Hello,

We run machine tools in our own plants and pay for their repairs ourselves. To replace worn feed-axis motors we need a new AC servo motor, 2,000 a year. The axes are horizontal and need no holding brake.

The drives stay: 460 V three-phase, 8.8 A continuous and 26.4 A peak, with inputs for a two-pole resolver and a normally closed thermal contact. We need 13.1 N m at stall, 39.3 N m peak, and 2.9 kW at 3,500 rpm. Our cables end in six-pole keyed bayonet plugs, for shell size 35 (power) and 28 (resolver).

The motor hangs on an IEC 60072 FF165 flange: 130 j6 pilot, four M10 cap screws on a 165 mm circle, driven from the motor's side, run-out 0.10 mm at most. The shaft end is 24 j6 x 50 mm, with a DIN 6885 key and an M8 centre thread. Most motors turn a feed screw through an L090 jaw coupling; please fit the motor's half. Others drive a belt that pulls up to 900 N at the middle of the shaft end. Some will later get an added encoder, with a 9.52 mm bore and an adapter that centres in a 130.15 to 130.20 mm register.

There is 350 mm of room behind the flange face. Square to the shaft we have 90 mm from its axis on three sides, and 140 mm, not counting our plugs, on the fourth, where the cables arrive. The motor may weigh 32 kg and is lifted by hoist.

It works in coolant spray at up to 40 C, so IP65, for 6,000 hours a year. Bearings should last two years. Our workshops change them and don't want to disturb the winding. Fitters also want to check for coolant inside the drive end without dismantling, whichever side is down.

We aim to pay about 1,100 dollars. We understand you have a normal motor works, with machining, gear cutting, presswork, moulding, welding, winding and painting, and foundries, forges, extruders and platers within reach.

Regards,
Maintenance Engineering

## Design

**What the drive and the belt fix**

The drive's current sets the winding. At 8.8 A for 13.1 N m, the motor must give about 1.5 N m per ampere when hot. The 2.9 kW at 3,500 rpm means 7.9 N m there, and the back EMF must stay below 460 V.

The worst side load is the 900 N belt, 25 mm in front of the flange. With bearing centres 27 and 250.5 mm behind the flange, the front bearing carries 900 x 275.5 / 223.5 = 1,110 N and the rear one about 210 N. Coolant rules out a fan that draws air through the motor, so the frame must shed all the heat.

**Ferrite, because there is length to spare**

Rare-earth magnets could about double the field in the gap and, with wider teeth, save a good part of a 150 mm stack. But the room behind the flange takes the longer motor, and the price aim favours ferrite. So I use 24 ferrite arcs about 10.5 mm thick, in four rows of six poles, under an 89.8 mm band. The stator bore is 91 mm, which leaves a 0.6 mm gap.

A field of 0.375 T gives 1.7 mWb a pole. Six coils of 29 turns make 174 turns a phase and about 109 V per 1,000 rpm, or 381 V at full speed. Hot, that is the 1.5 N m per ampere wanted.

The stator has 36 slots. Each coil side is 58 wires of 1.06 mm, 51 mm2 of copper in the 96 mm2 that liner and wedge leave of the slot. Slanted slots would smooth the torque, but stiff liners wouldn't slide into them. Instead each magnet row is turned 2.5 degrees from the last, which spreads the four rows over one slot pitch.

At 3,500 rpm a 68 g magnet pulls outward with about 360 N. Six of them put 340 N of tension into a band section of 0.4 x 37.5 mm, or 23 MPa, which is light work for glass and epoxy.

**A finned extrusion between two castings**

A cast-iron frame would be stiff, but it would add about 4.7 kg to a 28 kg motor and break the 32 kg limit. An aluminium 6063 extrusion carries heat better, and its eight fins a side come free with the length. It is sawn to 196 mm and bored from both ends. Rails beside the fins take the end screws, eyebolts and rating plate. The open corners leave the M10 mounting screws within reach of a long key.

The housing is heated to 180 C and dropped over the welded stator, with 0.25 mm of shrink. Aluminium outgrows steel by about 0.13 mm at 100 C. What remains presses at about 5 MPa and holds some 2,000 N m at a friction of 0.1, so no key or pin is needed.

Long tie bolts from end to end would be simple, but opening one end would loosen both. Each end has its own screws into the rails: four M8 with 16 mm of engagement in front, four M6 with 13 mm behind. A dowel clocks each end.

The front bell is grey iron. It carries the whole motor, and iron grows nearly like the bearing ring, so the front bearing sits straight in it. Sand casting suits 2,000 a year and forms the fins and the winding room. The rear housing is aluminium A356, gravity die cast; its thick rail roots need risers. The cover is die cast for its 3.2 mm wall and screw pockets.

**Bearings that hold the shaft and let it grow**

A 6206 in front locates the shaft, close to the belt and coupling. At 1,110 N and a catalogue rating of 19.5 kN it has a rated life of about 26,000 hours, even at constant full speed. It sits inside the front winding head, which saves length.

Over 196 mm and 60 K the aluminium housing outgrows the shaft by 0.13 mm. So the rear 6205 floats against a wave spring. Sliding straight in aluminium, its seat would open with heat and wear, so it runs in a shrunk-in steel sleeve.

The shaft is C45. At its weakest section, with keyway and centre thread, 39.3 N m gives about 26 MPa in torsion. The belt bends it to about 18 MPa at the front bearing. Even trebled by notches, these stay well below the 150 and 250 MPa or so that C45 bears in reversed torsion and bending. The key meets the short coupling half over only 12.8 mm of straight flank, 2.9 mm high: 3,275 N there is 88 MPa. C45 yields only above 300 MPa; for the sintered hub its maker must confirm the strength.

**Keeping coolant out, and finding it**

A greased two-lip seal runs on a hardened track, with a rubber flinger in front. Each spigot has a 2 mm O-ring in a groove 1.5 mm deep, squeezed by a quarter. Flat gaskets seal the cover and receptacles. A sealed pipe plug on each side of the bell opens into the front winding room, so one is always at the bottom.

**Leads, resolver and the later encoder**

The phase leads pass a grommet in the rear bearing wall and run through a cushioned clip along the outer wall, about 25 mm clear of the resolver. Earth has its own screw. Two thermal switches in series each touch two phases, so all three are watched. Both receptacles stand on the side with 140 mm of room.

Three cleats hold the resolver stator, which is turned to its electrical zero and then locked. Behind it the shaft ends in a 9.52 mm stub, and the register that centres the cover also takes the encoder adapter.

**Putting it together, and changing a bearing**

The stator is stacked, welded, wound and varnished, then shrunk into the housing. The rotor goes into the bell's bearing, and bell and rotor enter the stator together. Rear housing, resolver, receptacles and cover follow, then the lip seal and flinger.

For a bearing change the fitter takes off the cover and resolver, then draws bell and rotor out forwards. With coupling half, key, flinger, seal and circlip off, the shaft presses back out of the bell and the retainer's four screws lie open. The winding stays in its housing. The resolver must be zeroed again afterwards.

**Check against the brief**

- Stall torque, 13.1 N m at 40 C: to be tested. It takes 8.7 A, and the copper at 130 C then loses about 290 W, which is also my estimate of what the frame sheds. There is no margin; if it runs hotter, the stack must grow.
- Peak torque, 39.3 N m: to be tested. It needs 26.2 A of the drive's 26.4 A before any saturation. Even 1% of that would miss it, so it must be calculated before release, and turns added if it falls short.
- 2.9 kW at 3,500 rpm: to be tested; the 381 V back EMF leaves room under 460 V.
- Resolver, thermal contact and plugs: two-pole, normally closed, and six-pole shells 35 and 28, as asked. Whether the plugs' pin layout and keying match, and the drives excite at 7 V and 5 kHz, isn't shown; the buyer must tell us.
- Flange, shaft end, coupling half and encoder faces: met, with 130 j6, four 12 mm holes on 165 mm, 24 j6 x 50, key 8 x 7, M8, an L090 hub, a 9.52 mm stub and a 130.15 to 130.20 mm register.
- Run-out, 0.10 mm: missed. I estimate 0.05 mm, but the shrink fit opens the front spigot's seat, so some may fail, and every motor has to be measured. That seat must therefore be left undersize and bored after the shrink, with the winding covered against chips; whether tool and cover fit the 5.5 mm between head tape and seat has to be tried.
- Belt pull, 900 N: met by bearings and shaft, as worked above.
- Length: met, 314.7 of 350 mm. With the cover off, the added encoder and its adapter get 42 mm; their length has to be asked.
- Room round the shaft: met, 81.7 of 90 mm at the plate's screw heads and 115.5 of 140 mm over the eyebolts, which stand 36 mm high.
- Mass: met, 28 kg with the coupling half. Two forged M8 lifting eyebolts to DIN 580 take the hoist, since an eye bent from wire could open and drop the motor. Their 20 mm collars overhang the 14.8 mm rails, whose flat reaches only 6.2 mm out from the screw. If one eye bore the whole 275 N and was pulled 45 degrees aslant, another 275 N would act sideways, 18 mm up. To keep the collar down the screw then needs 275 x 18 / 6.2 + 275 = 1,070 N; tightened to 10 N m it has about 5,000 N. A load test has still to prove it.
- IP65: to be tested.
- Bearing life, 12,000 hours: to be tested. Grease sets it; I estimate 15,000 hours with synthetic polyurea.
- Bearing change without touching the winding: met.
- Coolant check: missed at the drive end on the three 90 mm sides. Only 9.7 mm is left outside a 10 mm plug, too little for its hex key. A shorter plug for a flat spanner must replace it, with the fins round it cut back for the spanner. The rear room shows only with the cover off.
- Price: not costed; parts and labour have yet to be summed against the 1,100 dollars. Ferrite, the extruded housing and catalogue bearings serve it.

Other weak spots: the bell's iron comes within 2 mm of the front winding, so the head tape must pass the voltage test. Phenolic liners and wedges need an ageing test at the switches' 155 C. Only 1.6 mm of cover remains outside each screw hole, and 3.3 mm of flange beside each front screw's counterbore; both need a tightening test.

The later boring and the shorter plugs aren't in the model that follows. They must go in before its release.

design.py (build123d, millimetres) builds the pieces and their assembly, and ends with product, the parts list, where each made piece names the folder of its shop programs. Its other words: bodies: what moves as one, the first standing still; joins: how the copies of a body hold; joints: a tree, each at 0 in the pose drawn; flexible: thin and springy; cables: drawn only; order: each copy with the way it comes from, and how far; show: about six seconds of the product at work; stands: false if it is held, hung or bolted down; mounted: what a wall, door or bench holds; part_of: the larger machine; in_place: wound, tied or threaded where it sits; yearly: how many are made in a year; spec: the ratings, loads, sizes and flows of such a product; drives: what moves each axis; tolerances: datums, sizes and fits that matter, by piece. Part 1 of 2:

FILE: design.py
"""Brushless AC servo motor, 149 mm frame: 460 V, 13.1 N m at stall, 3500 rpm, ferrite rotor, resolver, IP65.

Pieces that lie on the shaft's axis are built along their own Z, with X across and Y up.
Stations (..._AT) are measured from the flange face toward the rear.
"""

import functools
import math

from build123d import *


# ---- Frame
BODY_LENGTH = 314.7
BELL_LENGTH, HOUSING_LENGTH, REAR_LENGTH = 45.5, 196, 64.5
HOUSING_AT = BELL_LENGTH
REAR_AT = HOUSING_AT + HOUSING_LENGTH
HALF = 79.5  # axis to the fin tips and rail faces
RAIL = 48.5  # middle of a side to the outer edge of its rails
BARREL_D = 149
RELIEF_R = 14  # corner relief, the way for the key to the mounting screws
GROOVES, GROOVE_PITCH, GROOVE_WIDTH = 9, 7.8, 5
GROOVE_OFFSETS = [GROOVE_PITCH * (k - GROOVES // 2) for k in range(GROOVES)]
SIDES = (0, 90, 180, 270)
TIE_OUT, TIE_SIDE = 70, 41.5  # the middle of a rail
FRONT_TIES = [(TIE_OUT, TIE_SIDE), (-TIE_SIDE, TIE_OUT), (-TIE_OUT, -TIE_SIDE), (TIE_SIDE, -TIE_OUT)]
REAR_TIES = [(sx * TIE_OUT, sy * TIE_SIDE) for sx in (1, -1) for sy in (1, -1)]
FRONT_TIE_SEAT, FRONT_TIE_LENGTH, FRONT_TIE_BORE = 13.5, 50, 13.5  # M8
REAR_TIE_SEAT, REAR_TIE_LENGTH, REAR_TIE_BORE = 25, 40, 11  # M6
FRONT_DOWEL, REAR_DOWEL = (-TIE_SIDE, -TIE_OUT), (TIE_SIDE, -TIE_OUT)  # they clock the end pieces on the housing
DOWEL_D, DOWEL_LENGTH, DOWEL_DEPTH, DOWEL_TIGHT, DOWEL_LOOSE = 4, 12, 8, 3.98, 4.2
SPIGOT_D, SPIGOT_LENGTH, SPIGOT_BORE = 140, 7, 131
FRONT_SPIGOT_PLAY, REAR_SPIGOT_PLAY = 0.02, 0.05  # they set the bearings in line; the shrunk-in stator opens the front seat and closes the rear one
O_RING_CORD, O_RING_GROOVE_D, O_RING_GROOVE_WIDTH, O_RING_LAND = 2, 137, 2.65, 1.85
LEAD_IN = 0.5
FRONT_TIE_THREAD, REAR_TIE_THREAD, EYEBOLT_THREAD = 21, 17, 15  # depths of thread
RETAINER_THREAD, COVER_THREAD, M3_THREAD, BOSS_THREAD = 9, 14.5, 7.5, 9  # depths of thread
TAP_DRILL = {3: 2.5, 4: 3.3, 5: 4.2, 6: 5, 8: 6.8}
PITCH = {3: 0.5, 4: 0.7, 5: 0.8, 6: 1, 8: 1.25}
CLEARANCE = {3: 3.4, 4: 4.5, 5: 5.5, 6: 6.6, 8: 9}
LOCK_WASHER = {3: (5.6, 1), 4: (7, 1.2), 6: (9.9, 1.6), 8: (12.7, 2)}  # DIN 7980: outside, thickness

# ---- Front bell; flange to IEC 60072 FF165
FLANGE_WIDTH, FLANGE_THICKNESS, FLANGE_CORNER_R = 160.6, 15, 31.75
BOLT_CIRCLE, BOLT_HOLE = 165, 12
BOLT_SEAT_D = 17  # cleared flush with the flange's back, for the head of an M10 cap screw to ISO 4762
PILOT_D, PILOT_HEIGHT = 130, 3.5
PILOT_BAND = [-0.011, 0.014]  # j6
DISH_D, DISH_DEPTH = 101, 1.5  # the shallow dish inside the pilot ring
BELL_DRAFT = 1
BELL_RAIL, BELL_RELIEF_R, BELL_BLEND = 48.5, 13, 1.5
BELL_GROOVE_END, BELL_GROOVE_END_WIDTH, BELL_GROOVE_DEPTH = 15.5, 3.4, 3.5
BELL_FLOOR_R = 400  # the grooves' floor is flatter than the barrel, so that the outer fins fill and the sand between them stands
BELL_FIN_END, BELL_FIN_NOSE_R, BELL_GROOVE_R, BELL_FIN_R = 44, 1.7, 0.8, 0.8
BELL_WALL_AT, BELL_HUB_D, BELL_RIB, BELL_RIB_TOP = 7.5, 84, 6, 10.5
SEAL_D, SEAL_WIDTH, SEAL_AT = 52, 7, 8
CIRCLIP_BORE = 46  # room for the circlip and its pliers
FRONT_BEARING, FRONT_BEARING_AT = (30, 62, 16), 19  # 6206
FRONT_BEARING_END = FRONT_BEARING_AT + FRONT_BEARING[2]
FRONT_HUB_END = FRONT_BEARING_END - 0.18  # the outer ring stands proud at its least width to ISO 492, so that the retainer nips it
RETAINER_D, RETAINER_BORE, RETAINER_THICKNESS, RETAINER_CIRCLE = 86, 54, 3.04, 74
PLUG_AT, PLUG_D, PLUG_PITCH, PLUG_LENGTH, PLUG_PROUD = 28, 7.9, 0.94, 10, 0.8  # 1/16-27 NPT; its taper is drawn parallel
PLUG_DRILL, PLUG_HOLE_DEPTH, PLUG_SPOT_D, PLUG_SPOT_DEPTH = 6.2, 18, 9.5, 3.8  # tap drill to ASME B1.20.1; depths from the flange's edge
PLUG_THREAD_DEPTH = PLUG_LENGTH + 1.5  # the taper tap stops at gauge depth, so that the plug wedges above the plain hole
AXIS_HEIGHT = FLANGE_WIDTH / 2

# ---- Stator housing
EYEBOLT_AT, EYEBOLT_DEPTH = 145, 13
EYE_D, EYE_BAR, EYE_HEIGHT, EYE_COLLAR_D, EYE_COLLAR_HEIGHT = 36, 8, 36, 20, 6  # DIN 580, M8
PLATE_AT, PLATE_LENGTH, PLATE_HEIGHT, PLATE_THICKNESS = 206, 68, 96, 0.61
PLATE_CORNER_R, PLATE_HOLE = 3, 2.8
PLATE_HOLES = [(sx * 29.5, sy * 44) for sx in (1, -1) for sy in (1, -1)]
DRIVE_SCREW_D, DRIVE_SCREW_LENGTH, DRIVE_SCREW_HOLE = 2.5, 4, 2.2

# ---- Rear housing and cover; REAR_WALL_AT is from the rear housing's joint face
REAR_HALF, REAR_RAIL, REAR_RELIEF_R, REAR_BARREL_D, REAR_GROOVE_WIDTH, REAR_DRAFT = 80, 49.5, 15, 152, 4, 0.5
PAD_HEIGHT = 79.2
REGISTER_D, REGISTER_DEPTH, REGISTER_BAND = 130.15, 6, [0, 0.05]
COVER_SEAT_D, COVER_SEAT_HEIGHT = 149.6, 1.8
REAR_WALL_AT, REAR_WALL, REAR_HUB_D, REAR_ROOM_D = 19.5, 6, 72, 128
REAR_BEARING, REAR_BEARING_AT = (25, 52, 15), 243  # 6205
SLEEVE_D, SLEEVE_FLOOR, SLEEVE_SHRINK = 57, 1.5, 0.08  # the steel cup in which that bearing floats; it still grips when hot
REAR_BEARING_PLAY = 0.06  # in the loose sleeve, whose bore closes by 0.02 to 0.056 as it is shrunk in
WAVE_OUTER, WAVE_BORE, WAVE_STRIP, WAVE_ROOM = 51, 43, 0.65, 3
REAR_WEB_BORE = 42
WINDOW_R, WINDOW_ANGLE, WINDOW_D = 51, -20, 16  # the leads' way through the bearing wall
EARTH_R, EARTH_ANGLE, CLIP_R, CLIP_ANGLE = 50.5, -60, 46.5, 15  # bosses for the earth lug and the lead clip
BOSS_D, BOSS_HEIGHT = 14, 8
CLIP_BORE, CLIP_BAND, CLIP_WIDTH, CLIP_REACH = 8, 0.8, 10, 9.5
LUG_LENGTH, LUG_THICKNESS, LUG_BARREL, EARTH_WASHER = 15, 0.8, 4.6, 0.5
COVER_THICKNESS, COVER_WALL, COVER_DRAFT = 6.9, 3.2, 3
COVER_AT = BODY_LENGTH - COVER_THICKNESS
COVER_SCREW_CIRCLE, COVER_SCREW_ANGLES, COVER_SCREW_LENGTH = 140, (30, 150, 270), 16
COVER_POCKET_D, COVER_POCKET_FLOOR = 11.4, 3.2
COVER_GASKET, COVER_GASKET_D = 1.5, 136.4  # closed-cell sponge
GASKET_RECESS_D, GASKET_RECESS = 137, 1  # it sets the squeeze; outside it the cover bears on metal, under its screws
COVER_LIP_D, COVER_LIP_WALL, COVER_LIP_HEIGHT = 130, 2.2, 5  # the lip centres the cover and clears the register's floor

# ---- Receptacles: across, shell, flange, screw pitch, hole in the pad, insulating insert, circle of the contacts, contact
CONNECTOR_AT = 282.2
POWER = dict(across=26, shell=35, flange=40, pitch=32, hole=29, insert=25, circle=17, pin=2.4)
SIGNAL = dict(across=-26, shell=28.5, flange=35, pitch=27.5, hole=23, insert=18, circle=12, pin=1.6)
SHELL_HEIGHT, SHELL_FLANGE, SHELL_TAIL, SHELL_RING_AT, SHELL_STUD_AT = 23.5, 3.5, 9, 10, 16
SHELL_WALL, SHELL_CORNER, STUD_ANGLES, STUD_R, STUD_SEAT_D = 2.3, 2, (-43, 77, 197), 1.3, 4
INSERT_SHOULDER, INSERT_TOP = 5, 8  # the insert's face covers the shell's shoulder
CONTACT_TIP, CONTACT_TAIL, CONTACT_GRIP = 19, 4, 0.06  # the crimps lie 5 deep in the insert
# phases on one side, earth in the middle, thermal loop opposite: 5.5 from a phase to the shell, 6.1 to its neighbours and 9.6 to the loop
POWER["contacts"] = {"U": 60, "V": 0, "W": -60, "earth": None, "T1": 150, "T2": 210}
SIGNAL["contacts"] = {"R1": 30, "R2": 90, "S1": 150, "S3": 210, "S2": 270, "S4": 330}
CONNECTOR_GASKET, CONNECTOR_GASKET_RIM, CONNECTOR_GAP, CONNECTOR_HOLE_DEPTH = 1, 1.5, 0.8, 33
CONNECTOR_BASE = PAD_HEIGHT + CONNECTOR_GAP
CONNECTOR_WASHER, CONNECTOR_SCREW_LENGTH = (3.2, 8.5, 1.6), 12

# ---- Stator: 36 slots, 6 poles, single-layer chain winding of 18 equal diamond coils
STATOR_D, STATOR_BORE = 138, 91
STATOR_SHRINK = 0.25  # the housing goes on at 180 C; at 100 C 0.12 of this is left, which holds some 2000 N m
SHEET, SHEETS = 0.5, 300
STACK = SHEET * SHEETS
STACK_AT = 54.5
SLOTS, POLES, COIL_PITCH = 36, 6, 5
SLOT_ANGLE = 360 / SLOTS
TOOTH, SLOT_OPENING, SLOT_TOP, SLOT_BOTTOM = 2.2, 2.4, 46.6, 64
SLOT_R = (SLOT_BOTTOM * math.sin(math.pi / SLOTS) - TOOTH / 2) / (1 + math.sin(math.pi / SLOTS))  # the slot's round bottom
WELD_NOTCH_R, WELD_NOTCHES, WELD_START = 1.5, 6, 30
LINER, WEDGE, WEDGE_LAP, CUFF = 0.5, 0.5, 3.5, 3  # the wedge is a cap whose legs lap the liner
# A coil side is 58 wires, 51 mm2 of copper; it has 96 mm2 in the slot and 87 or more all through the head.
HEAD_TURN, HEAD_FAN, HEAD_NOSE, HEAD_LENGTH = 12, 15, 34.5, 40  # from the stack: each side is in its layer, spread out, at the nose, and the end
HEAD_BORE, HEAD_D, HEAD_EDGE_R = 93, 125.4, 2
LAYER_D, LAYER_GAP, SEPARATOR, HEAD_TAPE, HEAD_TAPE_LAP = 110, 0.6, 0.38, 0.46, 2.5
SIDE_HALF, FAN_HALF, FAN_LEAN = 3.5, 9.5, 2  # degrees: half a coil side as it leaves the slot and when spread out, and its way round by then
TURN_HALVES = {"outer": (3.5, 8.5), "inner": (9.5, 4.5)}  # degrees, at a layer's inner and outer face
PHASE_ANGLES = {"U": -20, "V": -40, "W": 0}  # the first coil of each; V and W are wound against U, which sets them 120 electrical degrees apart
LINK_R, LINK_D, LINK_HEIGHT = {"U": 54, "V": 51, "W": 48}, 2.4, 2.2  # each phase's sleeved wire from coil to coil, behind the head
LEAD_R = 59.5  # where leads, switches and splice lie on the head
SWITCH, SWITCH_PLACES = (6, 16, 3.6), {"VU": 30, "WV": 70}  # each lies across the noses of two phases, so that the pair senses all three
SPLICE, SPLICE_PLACE = (8, 14, 4.5), ("W", -120)

# ---- Rotor
CORE_D, MAGNET_D, BAND_D = 68, 89, 89.8
MAGNET_ROWS, MAGNET_ARC, MAGNET_EDGE = 4, 54, 8  # the arcs thin toward their edges, for a sine-shaped field
ROW_LENGTH = STACK / MAGNET_ROWS
MAGNET_END_PLAY = 0.15  # at each end, where a magnet faces a rib of the next hub or a balance ring
MAGNET_LENGTH = ROW_LENGTH - 2 * MAGNET_END_PLAY
SKEW = SLOT_ANGLE / MAGNET_ROWS  # from row to row
MAGNET_GLUE, MAGNET_CHAMFER = 0.05, 0.5
CORE_RIB, CORE_RIB_HEIGHT, CORE_RIB_R = 3.3, 2, 0.4  # a rib between each two magnets
PEG_CIRCLE, PEG_D, PEG_HEIGHT, PEG_DRAFT, PEG_PLAY = 53, 7, 2, 10, 0.2  # two pegs on each hub enter the next, and set the skew
CORE_LAND = 0.2
RING_WIDTH, RING_HOLE = 6, 8
PRESS = 0.04  # interference of the core, ground on both sides
RING_PRESS = 0.1  # the aluminium rings go on heated, and still grip when the rotor is hot
FLINGER_AT, FLINGER_D, FLINGER_WIDTH, FLINGER_STRETCH = 4, 50, 3, 1.4  # a rubber disc before the seal; it pulls off by hand
CIRCLIP, CIRCLIP_GROOVE, CIRCLIP_GROOVE_D = 1.5, 1.6, 28.6  # DIN 471, for a 30 mm shaft

# ---- Shaft; end to IEC 60072, 24 j6 x 50, key to DIN 6885
SHAFT_D, SHAFT_LENGTH, SHAFT_THREAD_DEPTH = 24, 50, 19
SHAFT_BAND = [-0.004, 0.009]  # j6
KEY, KEYWAY_LENGTH, KEYWAY_DEPTH, KEY_AT = (8, 7, 40), 41, 4.1, -26
KEY_ANGLE = 187
JOURNAL_FIT, JOURNAL_BAND = 0.01, [-0.008, 0.001]  # k5 in both bearings
SEAL_TRACK_D, SEAL_TRACK_END = 29.9, SEAL_AT + SEAL_WIDTH + 0.5  # 30 h11, hardened; the bearing passes over it freely
SHOULDER_D, COLLAR_D, COLLAR_WIDTH, CORE_SEAT_D, REAR_SHOULDER_D, NECK_D = 36, 40, 6, 36, 31, 22
STUB_D, STUB_END, STUB_BAND = 9.52, 309, [-0.02, 0]  # the stub takes an added encoder
FRONT_CENTRE, REAR_CENTRE = 9.6, 4  # 60 degree centres for grinding

# ---- Resolver, size 21
RESOLVER_AT, RESOLVER_LENGTH, RESOLVER_BORE = 265.5, 25, 17
RESOLVER_D, RESOLVER_BODY_D, RESOLVER_FLANGE, RESOLVER_ROTOR_D, RESOLVER_GAP = 53, 48, 6, 32.6, 0.4
RESOLVER_SEAT, RESOLVER_IRON = 4.5, 7.5
CLEAT_D, CLEAT_HEAD, CLEAT_FOOT_D, CLEAT_CIRCLE, CLEAT_ANGLES = 12, 2.5, 7.6, 62, (30, 150, 270)
NUT_D, NUT_PITCH, NUT_WIDTH = 16, 1.5, 8

# ---- Jaw coupling hub, size L090
HUB_D, HUB_LENGTH, JAW_LENGTH, JAW_ANGLE, JAW_BORE, JAW_START, HUB_COUNTERSINK = 53.6, 20.8, 12, 31, 31, 95, 7
HUB_KEYWAY, HUB_KEYWAY_DEPTH = 8.07, 3.3  # DIN 6885, sliding fit: the middle of 8 D10, which is 8.04 to 8.10, on the key's 8 h9
HUB_AT = HUB_LENGTH - SHAFT_LENGTH  # set as when coupled: its face flush with the shaft end, which leaves the spider its room


# ---------------------------------------------------------------- helpers
def tan(degrees):
    return math.tan(math.radians(degrees))


def polar(radius, degrees):
    return radius * math.cos(math.radians(degrees)), radius * math.sin(math.radians(degrees))


def corners(points):
    """For each point (x, y) or (x, y, radius) of a closed outline: where its rounding starts, its middle and its end."""
    found = []
    for before, point, after in zip([points[-1], *points], points, [*points[1:], points[0]]):
        here = Vector(*point[:2])
        back, on = (Vector(*before[:2]) - here).normalized(), (Vector(*after[:2]) - here).normalized()
        radius, half = point[2] if len(point) == 3 else 0, math.acos(max(-1, back.dot(on))) / 2
        middle = here + (back + on).normalized() * (radius / math.sin(half) - radius) if radius else here
        found.append((here + back * (radius / math.tan(half)), middle, here + on * (radius / math.tan(half))))
    return found


def outline(points, plane=Plane.XY):
    """A face through points (x, y) or (x, y, corner radius)."""
    bends, edges = corners(points), []
    for (start, middle, end), following in zip(bends, [*bends[1:], bends[0]]):
        if start != end:
            edges.append(Edge.make_three_point_arc(start, middle, end))
        if end != following[0]:
            edges.append(Edge.make_line(end, following[0]))
    return plane * Face(Wire(edges))


def half_section(points):
    """The half section of a round piece, through points (radius, z)."""
    return outline(points, Plane.XZ)


def drill_section(d, depth, tap_depth=0):
    """Half section of a blind hole from z = 0 down, with the drill's point; a thread is drawn at its major diameter."""
    r = (TAP_DRILL[d] if tap_depth else d) / 2
    mouth = [(d / 2, 0), (d / 2, -tap_depth), (r, -tap_depth)] if tap_depth else [(r, 0)]
    return half_section([(0, 0), *mouth, (r, -depth), (0, -depth - r / tan(59))])


@functools.cache
def blind_hole(d, depth, tap_depth=0):
    with BuildPart() as hole:
        revolve(drill_section(d, depth, tap_depth), Axis.Z)
    return hole.part


def tapped_hole(d, tap_depth):
    """The drill goes three pitches deeper than the thread."""
    return blind_hole(d, tap_depth + 3 * PITCH[d], tap_depth)


def facing(point, normal):
    """The place of a hole or screw whose mouth is at point and looks along normal."""
    return Plane(origin=point, z_dir=normal).location


def on_side(angle, out, z, side=0):
    """The same on one of the four sides."""
    return Rot(0, 0, angle) * Location((out, side, z), (0, 90, 0))


def finned_points(half, rail, relief_r, barrel_d, groove, root_r, tip_r, finned=SIDES, inset=0):
    """Round barrel with two rails on each side and fins between them; inset is what the draft has taken off all round."""
    half, rail, barrel, points = half - inset, rail - inset, barrel_d / 2 - inset, []
    for side in SIDES:
        row = [(half, -rail, tip_r - inset)]
        for offset in GROOVE_OFFSETS if side in finned else ():
            low, high = offset - groove / 2 - inset, offset + groove / 2 + inset
            row += [(half, low, tip_r - inset), (math.sqrt(barrel ** 2 - low ** 2), low, root_r + inset),
                    (math.sqrt(barrel ** 2 - high ** 2), high, root_r + inset), (half, high, tip_r - inset)]
        row += [(half, rail, tip_r - inset), (rail, rail, relief_r + inset)]
        c, s = polar(1, side)
        points += [(x * c - y * s, x * s + y * c, radius) for x, y, radius in row]
    return points


def spigot_points(face, way):
    """The outside of a spigot with its O-ring groove, from the joint face to the tip; way along z is +1 on the bell, -1 at the rear."""
    r, groove = (SPIGOT_D - (FRONT_SPIGOT_PLAY if way > 0 else REAR_SPIGOT_PLAY)) / 2, O_RING_GROOVE_D / 2
    steps = [(r, 0), (r, O_RING_LAND), (groove, O_RING_LAND), (groove, O_RING_LAND + O_RING_GROOVE_WIDTH),
             (r, O_RING_LAND + O_RING_GROOVE_WIDTH), (r, SPIGOT_LENGTH - LEAD_IN), (r - LEAD_IN, SPIGOT_LENGTH)]
    return [(radius, face + way * z) for radius, z in steps]


# ---------------------------------------------------------------- front bell
def bell_relief():
    """The corner behind a mounting hole, blended into the flange."""
    with BuildPart() as relief:
        with BuildSketch(Plane.XY.offset(FLANGE_THICKNESS)):
            with Locations((BELL_RAIL, BELL_RAIL)):
                RectangleRounded(60, 60, BELL_RELIEF_R, align=(Align.MIN, Align.MIN))
        extrude(amount=BELL_LENGTH, taper=-BELL_DRAFT)
        fillet(relief.edges().group_by(Axis.Z)[0], BELL_BLEND)
    return relief.part


def bell_grooves():
    """The grooves of one side: they narrow to round ends at the flange, and the fins end in round noses short of the joint."""
    end, nose, past = BELL_GROOVE_END_WIDTH / 2, BELL_FIN_NOSE_R, BELL_LENGTH + 8
    start, stop = BELL_GROOVE_END + end, BELL_FIN_END - nose
    lean = math.atan2(GROOVE_PITCH / 2, stop - start) - math.asin((end + nose) / math.hypot(GROOVE_PITCH / 2, stop - start))
    c, s = math.cos(lean), math.sin(lean)
    with BuildPart() as grooves:
        with BuildSketch(Plane.YZ.offset(FLANGE_WIDTH / 2 + 2)):
            with BuildLine():
                mouth = []
                for y in GROOVE_OFFSETS:
                    ThreePointArc((y - end * c, start - end * s), (y, BELL_GROOVE_END), (y + end * c, start - end * s))
                    for way in (-1, 1):
                        if abs(y + way * GROOVE_PITCH) < GROOVE_OFFSETS[-1] + 1:
                            top = (y + way * (GROOVE_PITCH / 2 - nose * c), stop + nose * s)
                        else:  # along a rail
                            mouth.append(top := (y + way * (end / c + (past - start) * s / c), past))
                        Line((y + way * end * c, start - end * s), top)
                for y in GROOVE_OFFSETS[1:]:
                    fin = y - GROOVE_PITCH / 2
                    ThreePointArc((fin - nose * c, stop + nose * s), (fin, BELL_FIN_END), (fin + nose * c, stop + nose * s))
                Line(*mouth)
            make_face()
        extrude(amount=20, dir=(-1, 0, 0))
        with Locations((FLANGE_WIDTH / 2 - BELL_GROOVE_DEPTH - BELL_FLOOR_R, 0, 0)):
            Cone(BELL_FLOOR_R, BELL_FLOOR_R - 2 * past * tan(BELL_DRAFT), 2 * past, rotation=(0, 0, 180),
                 align=(Align.CENTER, Align.CENTER, Align.MIN), mode=Mode.SUBTRACT)
        floor = grooves.faces().filter_by(GeomType.CONE)[0]
        fillet([edge for edge in floor.edges() if edge.center().Z < past - 0.1], BELL_GROOVE_R)
    return grooves.part


def bell_outside(front=0, back=BELL_LENGTH):
    """Flange, rails and fins as cast, drafted from the flange face."""
    relief, grooves = bell_relief(), bell_grooves()
    with BuildPart() as bell:
        with BuildSketch(Plane.XY.offset(front)):
            RectangleRounded(FLANGE_WIDTH - 2 * front * tan(BELL_DRAFT), FLANGE_WIDTH - 2 * front * tan(BELL_DRAFT), FLANGE_CORNER_R)
        extrude(amount=back - front, taper=BELL_DRAFT)
        with PolarLocations(0, len(SIDES)):
            add([relief, grooves], mode=Mode.SUBTRACT)
        flats = [face for face in bell.faces().filter_by(GeomType.PLANE) if max(map(abs, tuple(face.center())[:2])) > HALF - 0.5]
        fillet([edge for face in flats for edge in face.edges()
                if min(map(abs, tuple(edge.center())[:2])) < GROOVE_OFFSETS[-1] + GROOVE_WIDTH and front + 1 < edge.center().Z < back - 0.1], BELL_FIN_R)
    return bell.part


def bell_room(hub_end=FRONT_HUB_END):
    """The cast room for the winding head, round the bearing hub and between six ribs."""
    rim, hub, top = SPIGOT_BORE / 2, BELL_HUB_D / 2, BELL_LENGTH + SPIGOT_LENGTH + 5
    with BuildPart() as room:
        revolve(half_section([(0, top), (0, hub_end), (hub + (FRONT_HUB_END - hub_end) * tan(2), hub_end),
                              (hub + (FRONT_HUB_END - BELL_WALL_AT) * tan(2), BELL_WALL_AT, 3),
                              (rim - (BELL_LENGTH - BELL_WALL_AT) * tan(1.5), BELL_WALL_AT, 3), (rim + (top - BELL_LENGTH) * tan(1.5), top)]), Axis.Z)
        with BuildSketch(Plane.XY.offset(BELL_RIB_TOP)):
            with PolarLocations((rim + hub) / 2, 6, 15):
                Rectangle(rim - hub + 4, BELL_RIB)
        extrude(amount=BELL_WALL_AT - BELL_RIB_TOP - 1, taper=-3, mode=Mode.SUBTRACT)
    return room.part


def plug_hole():
    """Spot-faced through the fins and tapped part of the way."""
    spot, thread, drilled = PLUG_SPOT_D / 2, PLUG_D / 2, PLUG_DRILL / 2
    with BuildPart() as hole:
        revolve(half_section([(0, 0), (spot, 0), (spot, -PLUG_SPOT_DEPTH), (thread, -PLUG_SPOT_DEPTH - (spot - thread) / tan(59)), (thread, -PLUG_THREAD_DEPTH),
                              (drilled, -PLUG_THREAD_DEPTH), (drilled, -PLUG_HOLE_DEPTH), (0, -PLUG_HOLE_DEPTH)]), Axis.Z)
    return hole.part


BELL_BORE = [(SEAL_D / 2 + LEAD_IN, -PILOT_HEIGHT + DISH_DEPTH), (SEAL_D / 2, -PILOT_HEIGHT + DISH_DEPTH + 1), (SEAL_D / 2, SEAL_AT + SEAL_WIDTH),
             (CIRCLIP_BORE / 2, SEAL_AT + SEAL_WIDTH), (CIRCLIP_BORE / 2, FRONT_BEARING_AT - 1), (RETAINER_BORE / 2, FRONT_BEARING_AT - 1),
             (RETAINER_BORE / 2, FRONT_BEARING_AT), (FRONT_BEARING[1] / 2, FRONT_BEARING_AT), (FRONT_BEARING[1] / 2, FRONT_HUB_END - LEAD_IN),
             (FRONT_BEARING[1] / 2 + LEAD_IN, FRONT_HUB_END)]
PILOT = [(PILOT_D / 2, 0), (PILOT_D / 2, LEAD_IN - PILOT_HEIGHT), (PILOT_D / 2 - LEAD_IN, -PILOT_HEIGHT), (DISH_D / 2, -PILOT_HEIGHT),
         (DISH_D / 2 - 2 * DISH_DEPTH, DISH_DEPTH - PILOT_HEIGHT)]
BOLT_HOLES = [polar(BOLT_CIRCLE / 2, side + 45) for side in SIDES]
RETAINER_HOLES = [polar(RETAINER_CIRCLE / 2, side + 45) for side in SIDES]


def make_front_bell():
    with BuildPart() as bell:
        add(bell_outside())
        revolve(half_section([(0, 0), *PILOT, (0, PILOT[-1][1])]), Axis.Z)
        revolve(half_section([(0, BELL_LENGTH), *spigot_points(BELL_LENGTH, 1), (0, BELL_LENGTH + SPIGOT_LENGTH)]), Axis.Z)
        add(bell_room(), mode=Mode.SUBTRACT)
        revolve(half_section([(0, BELL_BORE[0][1]), *BELL_BORE, (0, FRONT_HUB_END)]), Axis.Z, mode=Mode.SUBTRACT)
        with Locations(*[facing((x, y, 0), (0, 0, -1)) for x, y in BOLT_HOLES]):
            Hole(BOLT_HOLE / 2, FLANGE_THICKNESS + 1)
        with Locations(*[(x, y, BELL_LENGTH) for x, y in BOLT_HOLES]):
            Hole(BOLT_SEAT_D / 2, BELL_LENGTH - FLANGE_THICKNESS)
        with Locations(*[facing((x, y, 0), (0, 0, -1)) for x, y in FRONT_TIES]):
            CounterBoreHole(CLEARANCE[8] / 2, FRONT_TIE_BORE / 2, FRONT_TIE_SEAT, BELL_LENGTH + 1)
        with Locations(*[(x, y, FRONT_HUB_END) for x, y in RETAINER_HOLES]):
            add(tapped_hole(4, RETAINER_THREAD), mode=Mode.SUBTRACT)
        with Locations((*FRONT_DOWEL, BELL_LENGTH)):
            add(blind_hole(DOWEL_LOOSE, DOWEL_DEPTH), mode=Mode.SUBTRACT)
        with Locations(*[on_side(side, AXIS_HEIGHT, PLUG_AT) for side in SIDES]):
            add(plug_hole(), mode=Mode.SUBTRACT)
    return bell.part


# ---------------------------------------------------------------- stator housing
EXTRUDED_BORE = 135  # what is left of it stops the stator
SEAT_DEPTH = SPIGOT_LENGTH + 0.3
STATOR_SEAT, STATOR_STOP = (STATOR_D - STATOR_SHRINK) / 2, STACK_AT + STACK - HOUSING_AT
HOUSING_FRONT_BORE = [(SPIGOT_D / 2 + 0.6, 0), (SPIGOT_D / 2, 1.2), (SPIGOT_D / 2, SEAT_DEPTH), (STATOR_SEAT + LEAD_IN, SEAT_DEPTH),
                      (STATOR_SEAT, SEAT_DEPTH + LEAD_IN), (STATOR_SEAT, STATOR_STOP), (EXTRUDED_BORE / 2, STATOR_STOP)]
HOUSING_REAR_BORE = [(SPIGOT_D / 2 + 0.6, HOUSING_LENGTH), (SPIGOT_D / 2, HOUSING_LENGTH - 1.2), (SPIGOT_D / 2, HOUSING_LENGTH - SEAT_DEPTH),
                     (EXTRUDED_BORE / 2, HOUSING_LENGTH - SEAT_DEPTH)]
HOUSING_SECTION = finned_points(HALF, RAIL, RELIEF_R, BARREL_D, GROOVE_WIDTH, root_r=1.8, tip_r=0.8)
PLATE_PLACES = [(HALF, y, PLATE_AT + z) for z, y in PLATE_HOLES]


def make_stator_housing():
    with BuildPart() as housing:
        extrude(outline(HOUSING_SECTION), HOUSING_LENGTH, dir=(0, 0, 1))
        revolve(half_section([(0, 0), *HOUSING_FRONT_BORE, *HOUSING_REAR_BORE[::-1], (0, HOUSING_LENGTH)]), Axis.Z, mode=Mode.SUBTRACT)
        with Locations(*[facing((x, y, 0), (0, 0, -1)) for x, y in FRONT_TIES]):
            add(tapped_hole(8, FRONT_TIE_THREAD), mode=Mode.SUBTRACT)
        with Locations(*[(x, y, HOUSING_LENGTH) for x, y in REAR_TIES]):
            add(tapped_hole(6, REAR_TIE_THREAD), mode=Mode.SUBTRACT)
        with Locations(facing((*FRONT_DOWEL, 0), (0, 0, -1)), Pos(*REAR_DOWEL, HOUSING_LENGTH)):
            add(blind_hole(DOWEL_TIGHT, DOWEL_DEPTH), mode=Mode.SUBTRACT)
        with Locations(*[on_side(90, HALF, EYEBOLT_AT - HOUSING_AT, side) for side in (TIE_SIDE, -TIE_SIDE)]):
            add(tapped_hole(8, EYEBOLT_THREAD), mode=Mode.SUBTRACT)
        with Locations(*[on_side(0, x, z - HOUSING_AT, y) for x, y, z in PLATE_PLACES]):
            add(blind_hole(DRIVE_SCREW_HOLE, DRIVE_SCREW_LENGTH), mode=Mode.SUBTRACT)
    return housing.part


# ---------------------------------------------------------------- rear housing
REAR_HUB_START = REAR_BEARING_AT - REAR_AT
SLEEVE_LENGTH = REAR_BEARING[2] + WAVE_ROOM + SLEEVE_FLOOR
SLEEVE_SEAT, SLEEVE_END = (SLEEVE_D - SLEEVE_SHRINK) / 2, REAR_HUB_START + SLEEVE_LENGTH
REAR_HUB_END = RESOLVER_AT - REAR_AT + RESOLVER_SEAT
REAR_TOP = REAR_LENGTH + COVER_SEAT_HEIGHT
WINDOW, EARTH, CLIP = polar(WINDOW_R, WINDOW_ANGLE), polar(EARTH_R, EARTH_ANGLE), polar(CLIP_R, CLIP_ANGLE)
BOSSES, BOSS_TOP = (EARTH, CLIP), REAR_WALL_AT + REAR_WALL + BOSS_HEIGHT
REAR_BORE = [(SLEEVE_SEAT + LEAD_IN, REAR_HUB_START), (SLEEVE_SEAT, REAR_HUB_START + LEAD_IN),
             (SLEEVE_SEAT, SLEEVE_END), (REAR_WEB_BORE / 2, SLEEVE_END), (REAR_WEB_BORE / 2, RESOLVER_AT - REAR_AT),
             (RESOLVER_D / 2 + 0.02, RESOLVER_AT - REAR_AT), (RESOLVER_D / 2 + 0.02, REAR_HUB_END - LEAD_IN), (RESOLVER_D / 2 + LEAD_IN, REAR_HUB_END)]
REGISTER = [(REAR_ROOM_D / 2 - 1, REAR_TOP - REGISTER_DEPTH), (REGISTER_D / 2, REAR_TOP - REGISTER_DEPTH), (REGISTER_D / 2, REAR_TOP - GASKET_RECESS - 0.3),
            (REGISTER_D / 2 + 0.3, REAR_TOP - GASKET_RECESS), (GASKET_RECESS_D / 2, REAR_TOP - GASKET_RECESS), (GASKET_RECESS_D / 2, REAR_TOP)]
COVER_SCREWS = [polar(COVER_SCREW_CIRCLE / 2, angle) for angle in COVER_SCREW_ANGLES]
CLEATS = [polar(CLEAT_CIRCLE / 2, angle) for angle in CLEAT_ANGLES]


def connector_screws(size):
    """(across, station) of a receptacle's four screws."""
    return [(size["across"] + a * size["pitch"] / 2, CONNECTOR_AT + b * size["pitch"] / 2) for a in (1, -1) for b in (1, -1)]


def rear_outside(front=0, back=REAR_LENGTH):
    """Rails, fins and the connector pad as cast, drafted from the joint face."""
    with BuildPart() as rear:
        for z in (front, back):
            with BuildSketch(Plane.XY.offset(z)):
                add(outline(finned_points(REAR_HALF, REAR_RAIL, REAR_RELIEF_R, REAR_BARREL_D, REAR_GROOVE_WIDTH,
                                          root_r=1, tip_r=1.1, finned=(0, 180, 270), inset=z * tan(REAR_DRAFT))))
        loft(ruled=True)
    return rear.part


def rear_winding_room(hub_start=REAR_HUB_START):
    """The cast room for the winding head, round the bearing hub."""
    rim, hub, end = SPIGOT_BORE / 2, REAR_HUB_D / 2, -SPIGOT_LENGTH - 5
    with BuildPart() as room:
        revolve(half_section([(0, end), (0, hub_start), (hub - (REAR_WALL_AT - hub_start) * tan(3), hub_start), (hub, REAR_WALL_AT, 2),
                              (rim - REAR_WALL_AT * tan(2), REAR_WALL_AT, 1.5), (rim - end * tan(2), end)]), Axis.Z)
    return room.part


def rear_resolver_room(hub_end=REAR_HUB_END, boss_top=BOSS_TOP):
    """The cast room for resolver and leads, with the bosses for earth lug and lead clip."""
    rim, hub, floor, end = REAR_ROOM_D / 2, REAR_HUB_D / 2, REAR_WALL_AT + REAR_WALL, REAR_TOP + 5
    with BuildPart() as room:
        revolve(half_section([(0, end), (0, hub_end), (hub - (hub_end - floor) * tan(3), hub_end), (hub, floor, 1.5),
                              (rim - (REAR_TOP - floor) * tan(2), floor, 1.5), (rim + (end - REAR_TOP) * tan(2), end)]), Axis.Z)
        with BuildSketch(Plane.XY.offset(floor - 1)):
            with Locations(*BOSSES):
                Circle(BOSS_D / 2)
        extrude(amount=boss_top - floor + 1, taper=3, mode=Mode.SUBTRACT)
    return room.part


def make_rear_housing():
    with BuildPart() as rear:
        add(rear_outside())
        revolve(half_section([(0, 0), *spigot_points(0, -1), (0, -SPIGOT_LENGTH)]), Axis.Z)
        with Locations((0, 0, REAR_LENGTH)):
            Cylinder(COVER_SEAT_D / 2, COVER_SEAT_HEIGHT, align=(Align.CENTER, Align.CENTER, Align.MIN))
        split(bisect_by=Plane.XZ.offset(-PAD_HEIGHT))
        add(rear_winding_room(), mode=Mode.SUBTRACT)
        add(rear_resolver_room(), mode=Mode.SUBTRACT)
        revolve(half_section([(0, REAR_HUB_START), *REAR_BORE, (0, REAR_HUB_END)]), Axis.Z, mode=Mode.SUBTRACT)
        revolve(half_section([*REGISTER, (REGISTER[0][0], REAR_TOP)]), Axis.Z, mode=Mode.SUBTRACT)
        with Locations(*[(x, y, REAR_LENGTH) for x, y in REAR_TIES]):
            CounterBoreHole(CLEARANCE[6] / 2, REAR_TIE_BORE / 2, REAR_LENGTH - REAR_TIE_SEAT, REAR_LENGTH + 1)
        with Locations(facing((*REAR_DOWEL, 0), (0, 0, -1))):
            add(blind_hole(DOWEL_LOOSE, DOWEL_DEPTH), mode=Mode.SUBTRACT)
        with Locations(*[(x, y, REAR_TOP) for x, y in COVER_SCREWS]):
            add(tapped_hole(5, COVER_THREAD), mode=Mode.SUBTRACT)
        with Locations(*[(x, y, REAR_HUB_END) for x, y in CLEATS]):
            add(tapped_hole(3, M3_THREAD), mode=Mode.SUBTRACT)
        with Locations(*[(x, y, BOSS_TOP) for x, y in BOSSES]):
            add(tapped_hole(4, BOSS_THREAD), mode=Mode.SUBTRACT)
        with Locations((*WINDOW, REAR_WALL_AT + REAR_WALL / 2)):
            Cylinder(WINDOW_D / 2, REAR_WALL + 2, mode=Mode.SUBTRACT)
        # the pad: a hole and four tapped holes for each receptacle
        for size in (POWER, SIGNAL):
            with Locations(on_side(90, PAD_HEIGHT, CONNECTOR_AT - REAR_AT, -size["across"])):
                Hole(size["hole"] / 2, CONNECTOR_HOLE_DEPTH)
            with Locations(*[on_side(90, PAD_HEIGHT, z - REAR_AT, -x) for x, z in connector_screws(size)]):
                add(tapped_hole(3, M3_THREAD), mode=Mode.SUBTRACT)
    return rear.part


SLEEVE_BORE_R = (REAR_BEARING[1] + REAR_BEARING_PLAY) / 2
SLEEVE_BORE = [(SLEEVE_BORE_R + LEAD_IN, SLEEVE_LENGTH), (SLEEVE_BORE_R, SLEEVE_LENGTH - LEAD_IN), (SLEEVE_BORE_R, SLEEVE_FLOOR), (REAR_WEB_BORE / 2, SLEEVE_FLOOR)]
SLEEVE_OUTSIDE = [(SLEEVE_D / 2 - LEAD_IN, SLEEVE_LENGTH), (SLEEVE_D / 2, SLEEVE_LENGTH - LEAD_IN), (SLEEVE_D / 2, LEAD_IN), (SLEEVE_D / 2 - LEAD_IN, 0)]


def make_bearing_sleeve():
    """The rear bearing slides in it, and the wave spring bears on its floor"""
    with BuildPart() as sleeve:
        revolve(half_section([*SLEEVE_OUTSIDE, (REAR_WEB_BORE / 2, 0), *SLEEVE_BORE[::-1]]), Axis.Z)
    return sleeve.part


# ---------------------------------------------------------------- cover, gasket, plate
def cover_pocket(angle):
    """The pocket for a screw head, open to the rim."""
    with BuildPart() as pocket:
        with BuildSketch(Plane.XY.offset(COVER_POCKET_FLOOR)):
            with Locations(Rot(0, 0, angle) * Pos(COVER_SCREW_CIRCLE / 2 + 5, 0)):
                SlotCenterToCenter(10, COVER_POCKET_D)
        extrude(amount=COVER_THICKNESS, taper=-5)
    return pocket.part


def cover_crown(face=0):
    """The outside, down to the sealing face."""
    rim = BARREL_D / 2
    with BuildPart() as crown:
        revolve(half_section([(0, face), (rim - face * tan(COVER_DRAFT), face),
                              (rim - COVER_THICKNESS * tan(COVER_DRAFT), COVER_THICKNESS, 1), (0, COVER_THICKNESS)]), Axis.Z)
        add([cover_pocket(angle) for angle in COVER_SCREW_ANGLES], mode=Mode.SUBTRACT)
    return crown.part


def cover_hollow():
    """The room inside the lip; three bosses keep the wall behind the pockets."""
    lip, under, past = COVER_LIP_D / 2 - COVER_LIP_WALL, COVER_THICKNESS - COVER_WALL, -COVER_LIP_HEIGHT - 1
    with BuildPart() as hollow:
        revolve(half_section([(0, past), (lip, past), (lip - (under - past) * tan(5), under, 1.5), (0, under)]), Axis.Z)
        with BuildSketch(Plane.XY.offset(under + 0.5)):
            with Locations(*COVER_SCREWS):
                Circle(COVER_POCKET_D / 2 + 3.6)
        extrude(amount=-under - 0.5, taper=5, mode=Mode.SUBTRACT)
    return hollow.part


COVER_LIP = [(COVER_LIP_D / 2 - LEAD_IN, -COVER_LIP_HEIGHT), (COVER_LIP_D / 2, LEAD_IN - COVER_LIP_HEIGHT), (COVER_LIP_D / 2, 0)]


def make_rear_cover():
    with BuildPart() as cover:
        add(cover_crown())
        revolve(half_section([(0, -COVER_LIP_HEIGHT), *COVER_LIP, (0, 0)]), Axis.Z)
        add(cover_hollow(), mode=Mode.SUBTRACT)
        with Locations(*[(x, y, COVER_POCKET_FLOOR) for x, y in COVER_SCREWS]):
            Hole(CLEARANCE[5] / 2, COVER_POCKET_FLOOR)
    return cover.part


def make_cover_gasket():
    with BuildPart() as gasket:
        with BuildSketch():
            Circle(COVER_GASKET_D / 2)
            Circle(REGISTER_D / 2, mode=Mode.SUBTRACT)
            with Locations(*COVER_SCREWS):
                Circle(CLEARANCE[5] / 2, mode=Mode.SUBTRACT)
        extrude(amount=COVER_GASKET)
    return gasket.part


def make_rating_plate():
    with BuildPart() as plate:
        with BuildSketch():
            RectangleRounded(PLATE_LENGTH, PLATE_HEIGHT, PLATE_CORNER_R)
            with Locations(*PLATE_HOLES):
                Circle(PLATE_HOLE / 2, mode=Mode.SUBTRACT)
        extrude(amount=PLATE_THICKNESS)
    return plate.part


# ---------------------------------------------------------------- shaft
CORE_END = STACK_AT + STACK
COLLAR_END = STACK_AT - RING_WIDTH
THREAD_AT = RESOLVER_AT + RESOLVER_LENGTH - 0.5
THREAD_END = THREAD_AT + NUT_WIDTH + 2
THREAD_RELIEF, THREAD_RELIEF_D = 2.5, 13.7
# (diameter, station where it ends), from the drive end
SHAFT_STEPS = [(SHAFT_D, 0), (SEAL_TRACK_D, SEAL_TRACK_END), (FRONT_BEARING[0] + JOURNAL_FIT, FRONT_BEARING_END),
               (SHOULDER_D, COLLAR_END - COLLAR_WIDTH), (COLLAR_D, COLLAR_END), (CORE_SEAT_D, CORE_END + RING_WIDTH + 1),
               (REAR_SHOULDER_D, REAR_BEARING_AT), (REAR_BEARING[0] + JOURNAL_FIT, REAR_BEARING_AT + REAR_BEARING[2] + 1),
               (NECK_D, RESOLVER_AT), (RESOLVER_BORE - 0.02, THREAD_AT), (NUT_D, THREAD_END), (STUB_D, STUB_END)]


def shaft_points(steps=SHAFT_STEPS):
    """The shaft's outline, with a lead-in on each step."""
    points, start = [], -SHAFT_LENGTH
    for k, (d, end) in enumerate(steps):
        before, after = steps[k - 1][0] if k else 0, steps[k + 1][0] if k + 1 < len(steps) else 0
        front, back = (LEAD_IN if abs(d - other) > 2 else abs(d - other) / 2 for other in (before, after))
        points += [(d / 2 - front, start), (d / 2, start + front)] if d > before else [(d / 2, start)]
        points += [(d / 2, end - back), (d / 2 - back, end)] if d > after else [(d / 2, end)]
        start = end
    return [p for p, last in zip(points, [(0, 0), *points]) if math.dist(p, last) > 1e-6]


def make_shaft():
    with BuildPart() as shaft:
        revolve(half_section([(0, FRONT_CENTRE / 2 / tan(30) - SHAFT_LENGTH), (FRONT_CENTRE / 2, -SHAFT_LENGTH), *shaft_points(),
                              (REAR_CENTRE / 2, STUB_END), (0, STUB_END - REAR_CENTRE / 2 / tan(30))]), Axis.Z)
        with Locations((0, 0, FRONT_BEARING_AT - CIRCLIP_GROOVE)):
            add(tube(SHOULDER_D, CIRCLIP_GROOVE_D, CIRCLIP_GROOVE), mode=Mode.SUBTRACT)
        with Locations((0, 0, THREAD_AT + THREAD_RELIEF / 2)):
            add(tube(NUT_D + 0.5, THREAD_RELIEF_D, THREAD_RELIEF, centred=True), mode=Mode.SUBTRACT)
        with BuildSketch(Plane.YZ.offset(SHAFT_D / 2 - KEYWAY_DEPTH)):
            with Locations((0, KEY_AT)):
                SlotOverall(KEYWAY_LENGTH, KEY[0], rotation=90)
        extrude(amount=KEY[1], mode=Mode.SUBTRACT)
        with Locations(facing((0, 0, -SHAFT_LENGTH), (0, 0, -1))):
            add(tapped_hole(8, SHAFT_THREAD_DEPTH), mode=Mode.SUBTRACT)
    return shaft.part


# ---------------------------------------------------------------- stator
def slot_half_width(x, inset=0):
    """The teeth have parallel flanks."""
    return x * tan(SLOT_ANGLE / 2) - (TOOTH / 2 + inset) / math.cos(math.radians(SLOT_ANGLE / 2))


def both_sides(points):
    return [*points, *[(p[0], -p[1], *p[2:]) for p in reversed(points)]]


def slot_points(inset):
    """The slot on +X above the tips of the teeth, inset from the iron."""
    top, bottom = SLOT_TOP, SLOT_BOTTOM - inset
    return both_sides([(top, slot_half_width(top, inset)), (bottom, slot_half_width(bottom, inset), SLOT_R - inset)])


SLOT = both_sides([(STATOR_BORE / 2 - 1, SLOT_OPENING / 2), (SLOT_TOP, SLOT_OPENING / 2), (SLOT_TOP, slot_half_width(SLOT_TOP)),
                   (SLOT_BOTTOM, slot_half_width(SLOT_BOTTOM), SLOT_R)])
SLOT_ANGLES = [SLOT_ANGLE * (k + 0.5) for k in range(SLOTS)]
WEDGE_OUTSIDE = [(x, slot_half_width(x, LINER)) for x in (SLOT_TOP, SLOT_TOP + WEDGE_LAP)]
WEDGE_INSIDE = [(x, slot_half_width(x, LINER + WEDGE)) for x in (SLOT_TOP + WEDGE, SLOT_TOP + WEDGE_LAP)]
COIL_SIDE = both_sides([*WEDGE_INSIDE, WEDGE_OUTSIDE[1], slot_points(LINER)[1]])
COIL_SPREAD = COIL_PITCH * SLOT_ANGLE / 2

def make_stator_lamination():
    with BuildPart() as sheet:
        with BuildSketch():
            Circle(STATOR_D / 2)
            Circle(STATOR_BORE / 2, mode=Mode.SUBTRACT)
            with PolarLocations(0, SLOTS, SLOT_ANGLES[0]):
                add(outline(SLOT), mode=Mode.SUBTRACT)
            with PolarLocations(STATOR_D / 2, WELD_NOTCHES, WELD_START):
                Circle(WELD_NOTCH_R, mode=Mode.SUBTRACT)
        extrude(amount=SHEET)
    return sheet.part


def make_slot_liner():
    with BuildPart() as liner:
        with BuildSketch():
            add(outline(slot_points(0)))
            add(outline(slot_points(LINER)), mode=Mode.SUBTRACT)
        extrude(amount=STACK + 2 * CUFF, dir=(0, 0, 1))
    return liner.part


def make_slot_wedge():
    with BuildPart() as wedge:
        extrude(outline(both_sides([*WEDGE_OUTSIDE, *WEDGE_INSIDE[::-1]])), STACK + 2 * CUFF, dir=(0, 0, 1))
    return wedge.part


def bundle_section(z, radii, angle, halves):
    """A coil side cut square to the axis: between two radii, and so many degrees to each side of angle at either."""
    inner, outer = ([Vector(*polar(r, angle + way * half), z) for way in (-1, 0, 1)] for r, half in zip(radii, halves))
    return Face(Wire([Edge.make_three_point_arc(*inner), Edge.make_line(inner[2], outer[2]),
                      Edge.make_three_point_arc(*outer[::-1]), Edge.make_line(outer[0], inner[0])]))


def coil_leg(layer):
    """From the slot's cuff a coil side turns into the head's outer or inner layer, and runs aslant to the nose."""
    way, radii = (1, ((LAYER_D + LAYER_GAP) / 2, HEAD_D / 2)) if layer == "outer" else (-1, (HEAD_BORE / 2, (LAYER_D - LAYER_GAP) / 2))
    rows = [(CUFF, (SLOT_TOP + WEDGE, SLOT_BOTTOM - LINER), COIL_SPREAD, (SIDE_HALF, SIDE_HALF)), (HEAD_TURN, radii, COIL_SPREAD, TURN_HALVES[layer]),
            *[(HEAD_FAN + (HEAD_NOSE - HEAD_FAN) * k / 3, radii, (COIL_SPREAD - FAN_LEAN) * (1 - k / 3), (FAN_HALF, FAN_HALF)) for k in range(4)]]
    with BuildPart() as leg:
        loft([bundle_section(STACK / 2 + z, span, way * angle, halves) for z, span, angle, halves in rows], ruled=True)
    return leg.part


@functools.cache
def diamond_coil():
    """29 turns, drawn as one solid bundle with the tape that parts its ends from their neighbours"""
    legs, start, end = [coil_leg(layer) for layer in TURN_HALVES], STACK / 2 + HEAD_NOSE, STACK / 2 + HEAD_LENGTH
    nose = half_section([(HEAD_BORE / 2, start), (HEAD_D / 2, start), (HEAD_D / 2, end, HEAD_EDGE_R), (HEAD_BORE / 2, end, HEAD_EDGE_R)])
    with BuildPart() as coil:
        revolve(Rot(0, 0, -FAN_HALF) * nose, Axis.Z, 2 * FAN_HALF)
        add(legs)
        for way in (1, -1):
            extrude(Rot(0, 0, way * COIL_SPREAD) * outline(COIL_SIDE), STACK / 2 + CUFF, dir=(0, 0, 1))
        mirror(about=Plane.XY)
    return coil.part


def make_phase_winding(phase):
    """Six coils, wound left and right in turn from one length of wire, which crosses from nose to nose behind the rear head."""
    coil, level, past = diamond_coil(), STACK / 2 + HEAD_LENGTH + LINK_HEIGHT, 2
    with BuildPart() as winding:
        with BuildSketch(Plane.XZ.rotated((0, 0, -past))):
            with Locations((LINK_R[phase], level)):
                Circle(LINK_D / 2)
        revolve(axis=Axis.Z, revolution_arc=360 - 360 / POLES + 2 * past)
        with BuildSketch(Plane.XY.offset(level)):
            with PolarLocations(LINK_R[phase], POLES):
                Circle(LINK_D / 3)
        extrude(amount=-LINK_HEIGHT - HEAD_EDGE_R)
        with PolarLocations(0, POLES):
            add(coil)
    return winding.part


def make_head_tape():
    """Lies round a winding head, from over the liners' cuffs to the nose, and insulates it from the frame."""
    head = [(SLOT_BOTTOM, CUFF - HEAD_TAPE_LAP), (SLOT_BOTTOM, CUFF), (HEAD_D / 2, HEAD_TURN), (HEAD_D / 2, HEAD_LENGTH)]
    inside = [(r + 0.02, z) for r, z in head]
    with BuildPart() as tape:
        revolve(half_section([*inside, *[(r + HEAD_TAPE, z) for r, z in inside[::-1]]]), Axis.Z)
    return tape.part


def make_layer_separator():
    """Lies between the two layers of a head, where the phases cross."""
    bore = LAYER_D - LAYER_GAP + 0.04
    return tube(bore + 2 * SEPARATOR, bore, HEAD_NOSE - HEAD_TURN - 0.5)


# ---------------------------------------------------------------- rotor and bearings
def core_outline():
    """Round, with a rib between each two magnets."""
    with BuildSketch() as section:
        Circle(CORE_D / 2)
        with PolarLocations(CORE_D / 2, POLES, 180 / POLES):
            Rectangle(2 * CORE_RIB_HEIGHT, CORE_RIB)
        fillet([v for v in section.vertices() if abs(v.Y) > 0.1], CORE_RIB_R)
    return section.sketch


def make_rotor_core(stock=0):
    """The back iron of one row of magnets; stock is left in the bore for grinding."""
    section, r = core_outline(), (CORE_SEAT_D - PRESS) / 2
    mouth = [(r + CORE_LAND + LEAD_IN, 0), (r + CORE_LAND, LEAD_IN), (r - stock, LEAD_IN)]
    with BuildPart() as core:
        extrude(section, ROW_LENGTH)
        revolve(half_section([(0, 0), *mouth, *[(x, ROW_LENGTH - z) for x, z in mouth[::-1]], (0, ROW_LENGTH)]), Axis.Z, mode=Mode.SUBTRACT)
        with BuildSketch(Plane.XY.offset(ROW_LENGTH)):
            with PolarLocations(PEG_CIRCLE / 2, 2, SKEW):
                Circle(PEG_D / 2)
        extrude(amount=PEG_HEIGHT, taper=PEG_DRAFT)
        with BuildSketch():
            with PolarLocations(PEG_CIRCLE / 2, 2):
                Circle((PEG_D + PEG_PLAY) / 2)
        extrude(amount=PEG_HEIGHT + 0.5, taper=PEG_DRAFT, mode=Mode.SUBTRACT)
    return core.part


RING_HOLES = [polar(PEG_CIRCLE / 2, angle) for angle in (0, 180)]


def make_balance_ring():
    """Its holes take the last hub's pegs."""
    with BuildPart() as ring:
        add(tube(MAGNET_D, CORE_SEAT_D - RING_PRESS, RING_WIDTH, edge=LEAD_IN))
        with Locations(*[(x, y, RING_WIDTH) for x, y in RING_HOLES]):
            Hole(RING_HOLE / 2, RING_WIDTH)
    return ring.part


def make_magnet():
    inner, outer, edge = CORE_D / 2 + MAGNET_GLUE, MAGNET_D / 2, CORE_D / 2 + MAGNET_EDGE
    with BuildPart() as magnet:
        with BuildSketch():
            with BuildLine():
                CenterArc((0, 0), inner, -MAGNET_ARC / 2, MAGNET_ARC)
                CenterArc((0, 0), outer, -MAGNET_ARC / 3, MAGNET_ARC * 2 / 3)
                for way in (1, -1):
                    Polyline(polar(inner, way * MAGNET_ARC / 2), polar(edge, way * MAGNET_ARC / 2), polar(outer, way * MAGNET_ARC / 3))
            make_face()
        extrude(amount=MAGNET_LENGTH)
        chamfer(magnet.edges().filter_by(Axis.Z).group_by(Axis.X)[0], MAGNET_CHAMFER)
    return magnet.part


FLINGER_BORE = SEAL_TRACK_D - FLINGER_STRETCH


def make_flinger():
    """Drawn as cut, before it is stretched over the shaft."""
    return tube(FLINGER_D, FLINGER_BORE, FLINGER_WIDTH)


def make_bearing_retainer():
    with BuildPart() as retainer:
        with BuildSketch():
            Circle(RETAINER_D / 2)
            Circle(RETAINER_BORE / 2, mode=Mode.SUBTRACT)
            with Locations(*RETAINER_HOLES):
                Circle(CLEARANCE[4] / 2, mode=Mode.SUBTRACT)
        extrude(amount=RETAINER_THICKNESS)
    return retainer.part


CLEAT_FOOT = RESOLVER_FLANGE - RESOLVER_SEAT - 0.15  # short by more than the sizes scatter, so that the head presses on the resolver's flange
CLEAT_HEIGHT = CLEAT_HEAD + CLEAT_FOOT
CLEAT_TOP = RESOLVER_AT + RESOLVER_FLANGE + CLEAT_HEAD
CLEAT = [(CLEAT_D / 2, 0), (CLEAT_D / 2, CLEAT_HEAD), (CLEAT_FOOT_D / 2, CLEAT_HEAD), (CLEAT_FOOT_D / 2, CLEAT_HEIGHT)]


def make_resolver_cleat():
    with BuildPart() as cleat:
        revolve(half_section([(CLEARANCE[3] / 2, 0), *CLEAT, (CLEARANCE[3] / 2, CLEAT_HEIGHT)]), Axis.Z)
    return cleat.part


# ---------------------------------------------------------------- bought parts, to their catalogue sizes
def tube(outer, bore, length, centred=False, edge=0.0):
    with BuildPart() as ring:
        with BuildSketch(Plane.XY.offset(-length / 2 if centred else 0)):
            Circle(outer / 2)
            Circle(bore / 2, mode=Mode.SUBTRACT)
        extrude(amount=length)
        if edge:
            chamfer(ring.edges().filter_by(GeomType.CIRCLE), edge)
    return ring.part


def shank_points(d, length):
    return [(d / 2, 0), (d / 2, 0.1 * d - length), (0.4 * d, -length), (0, -length)]


def make_cap_screw(d, length):
    """ISO 4762"""
    head, key = {3: (5.5, 2.5), 4: (7, 3), 6: (10, 5), 8: (13, 6)}[d]
    with BuildPart() as screw:
        revolve(half_section([(0, d), (head / 2 - d / 10, d), (head / 2, 0.9 * d), (head / 2, 0), *shank_points(d, length)]), Axis.Z)
        with BuildSketch(Plane.XY.offset(d)):
            RegularPolygon(key / 2, 6, major_radius=False)
        extrude(amount=-0.55 * d, mode=Mode.SUBTRACT)
    return screw.part


def make_pan_screw(d, length):
    """ISO 7045"""
    head, height = {3: (5.6, 2.4), 4: (8, 3.1), 5: (9.5, 3.7)}[d]
    with BuildPart() as screw:
        with BuildSketch(Plane.XZ):
            with BuildLine():
                Polyline((head / 2, 0.45 * height), (head / 2, 0), *shank_points(d, length), (0, height), (0.28 * head, height))
                TangentArc((head / 2, 0.45 * height), (0.28 * head, height), tangent=(0, 1))
            make_face()
        revolve(axis=Axis.Z)
        with BuildSketch(Plane.XY.offset(height)):
            Rectangle(0.52 * head, 0.13 * head)
            Rectangle(0.13 * head, 0.52 * head)
        extrude(amount=-0.55 * height, mode=Mode.SUBTRACT)
    return screw.part


def make_headless_screw(d, length, key):
    """Set screw to ISO 4026, or a socket pipe plug."""
    with BuildPart() as screw:
        revolve(half_section([(0, 0), (d / 2 - 0.4, 0), (d / 2, -0.4), *shank_points(d, length)[1:]]), Axis.Z)
        with BuildSketch():
            RegularPolygon(key / 2, 6, major_radius=False)
        extrude(amount=-3.9, mode=Mode.SUBTRACT)
    return screw.part


def make_nut(d, flats, width):
    corner, bevel = flats / math.sqrt(3), flats * 0.05
    with BuildPart() as nut:
        with BuildSketch():
            RegularPolygon(flats / 2, 6, major_radius=False)
        extrude(amount=width)
        revolve(half_section([(d / 2, 0), (flats / 2 - 0.1, 0), (corner + 0.1, bevel), (corner + 0.1, width - bevel),
                              (flats / 2 - 0.1, width), (d / 2, width)]), Axis.Z, mode=Mode.INTERSECT)
    return nut.part
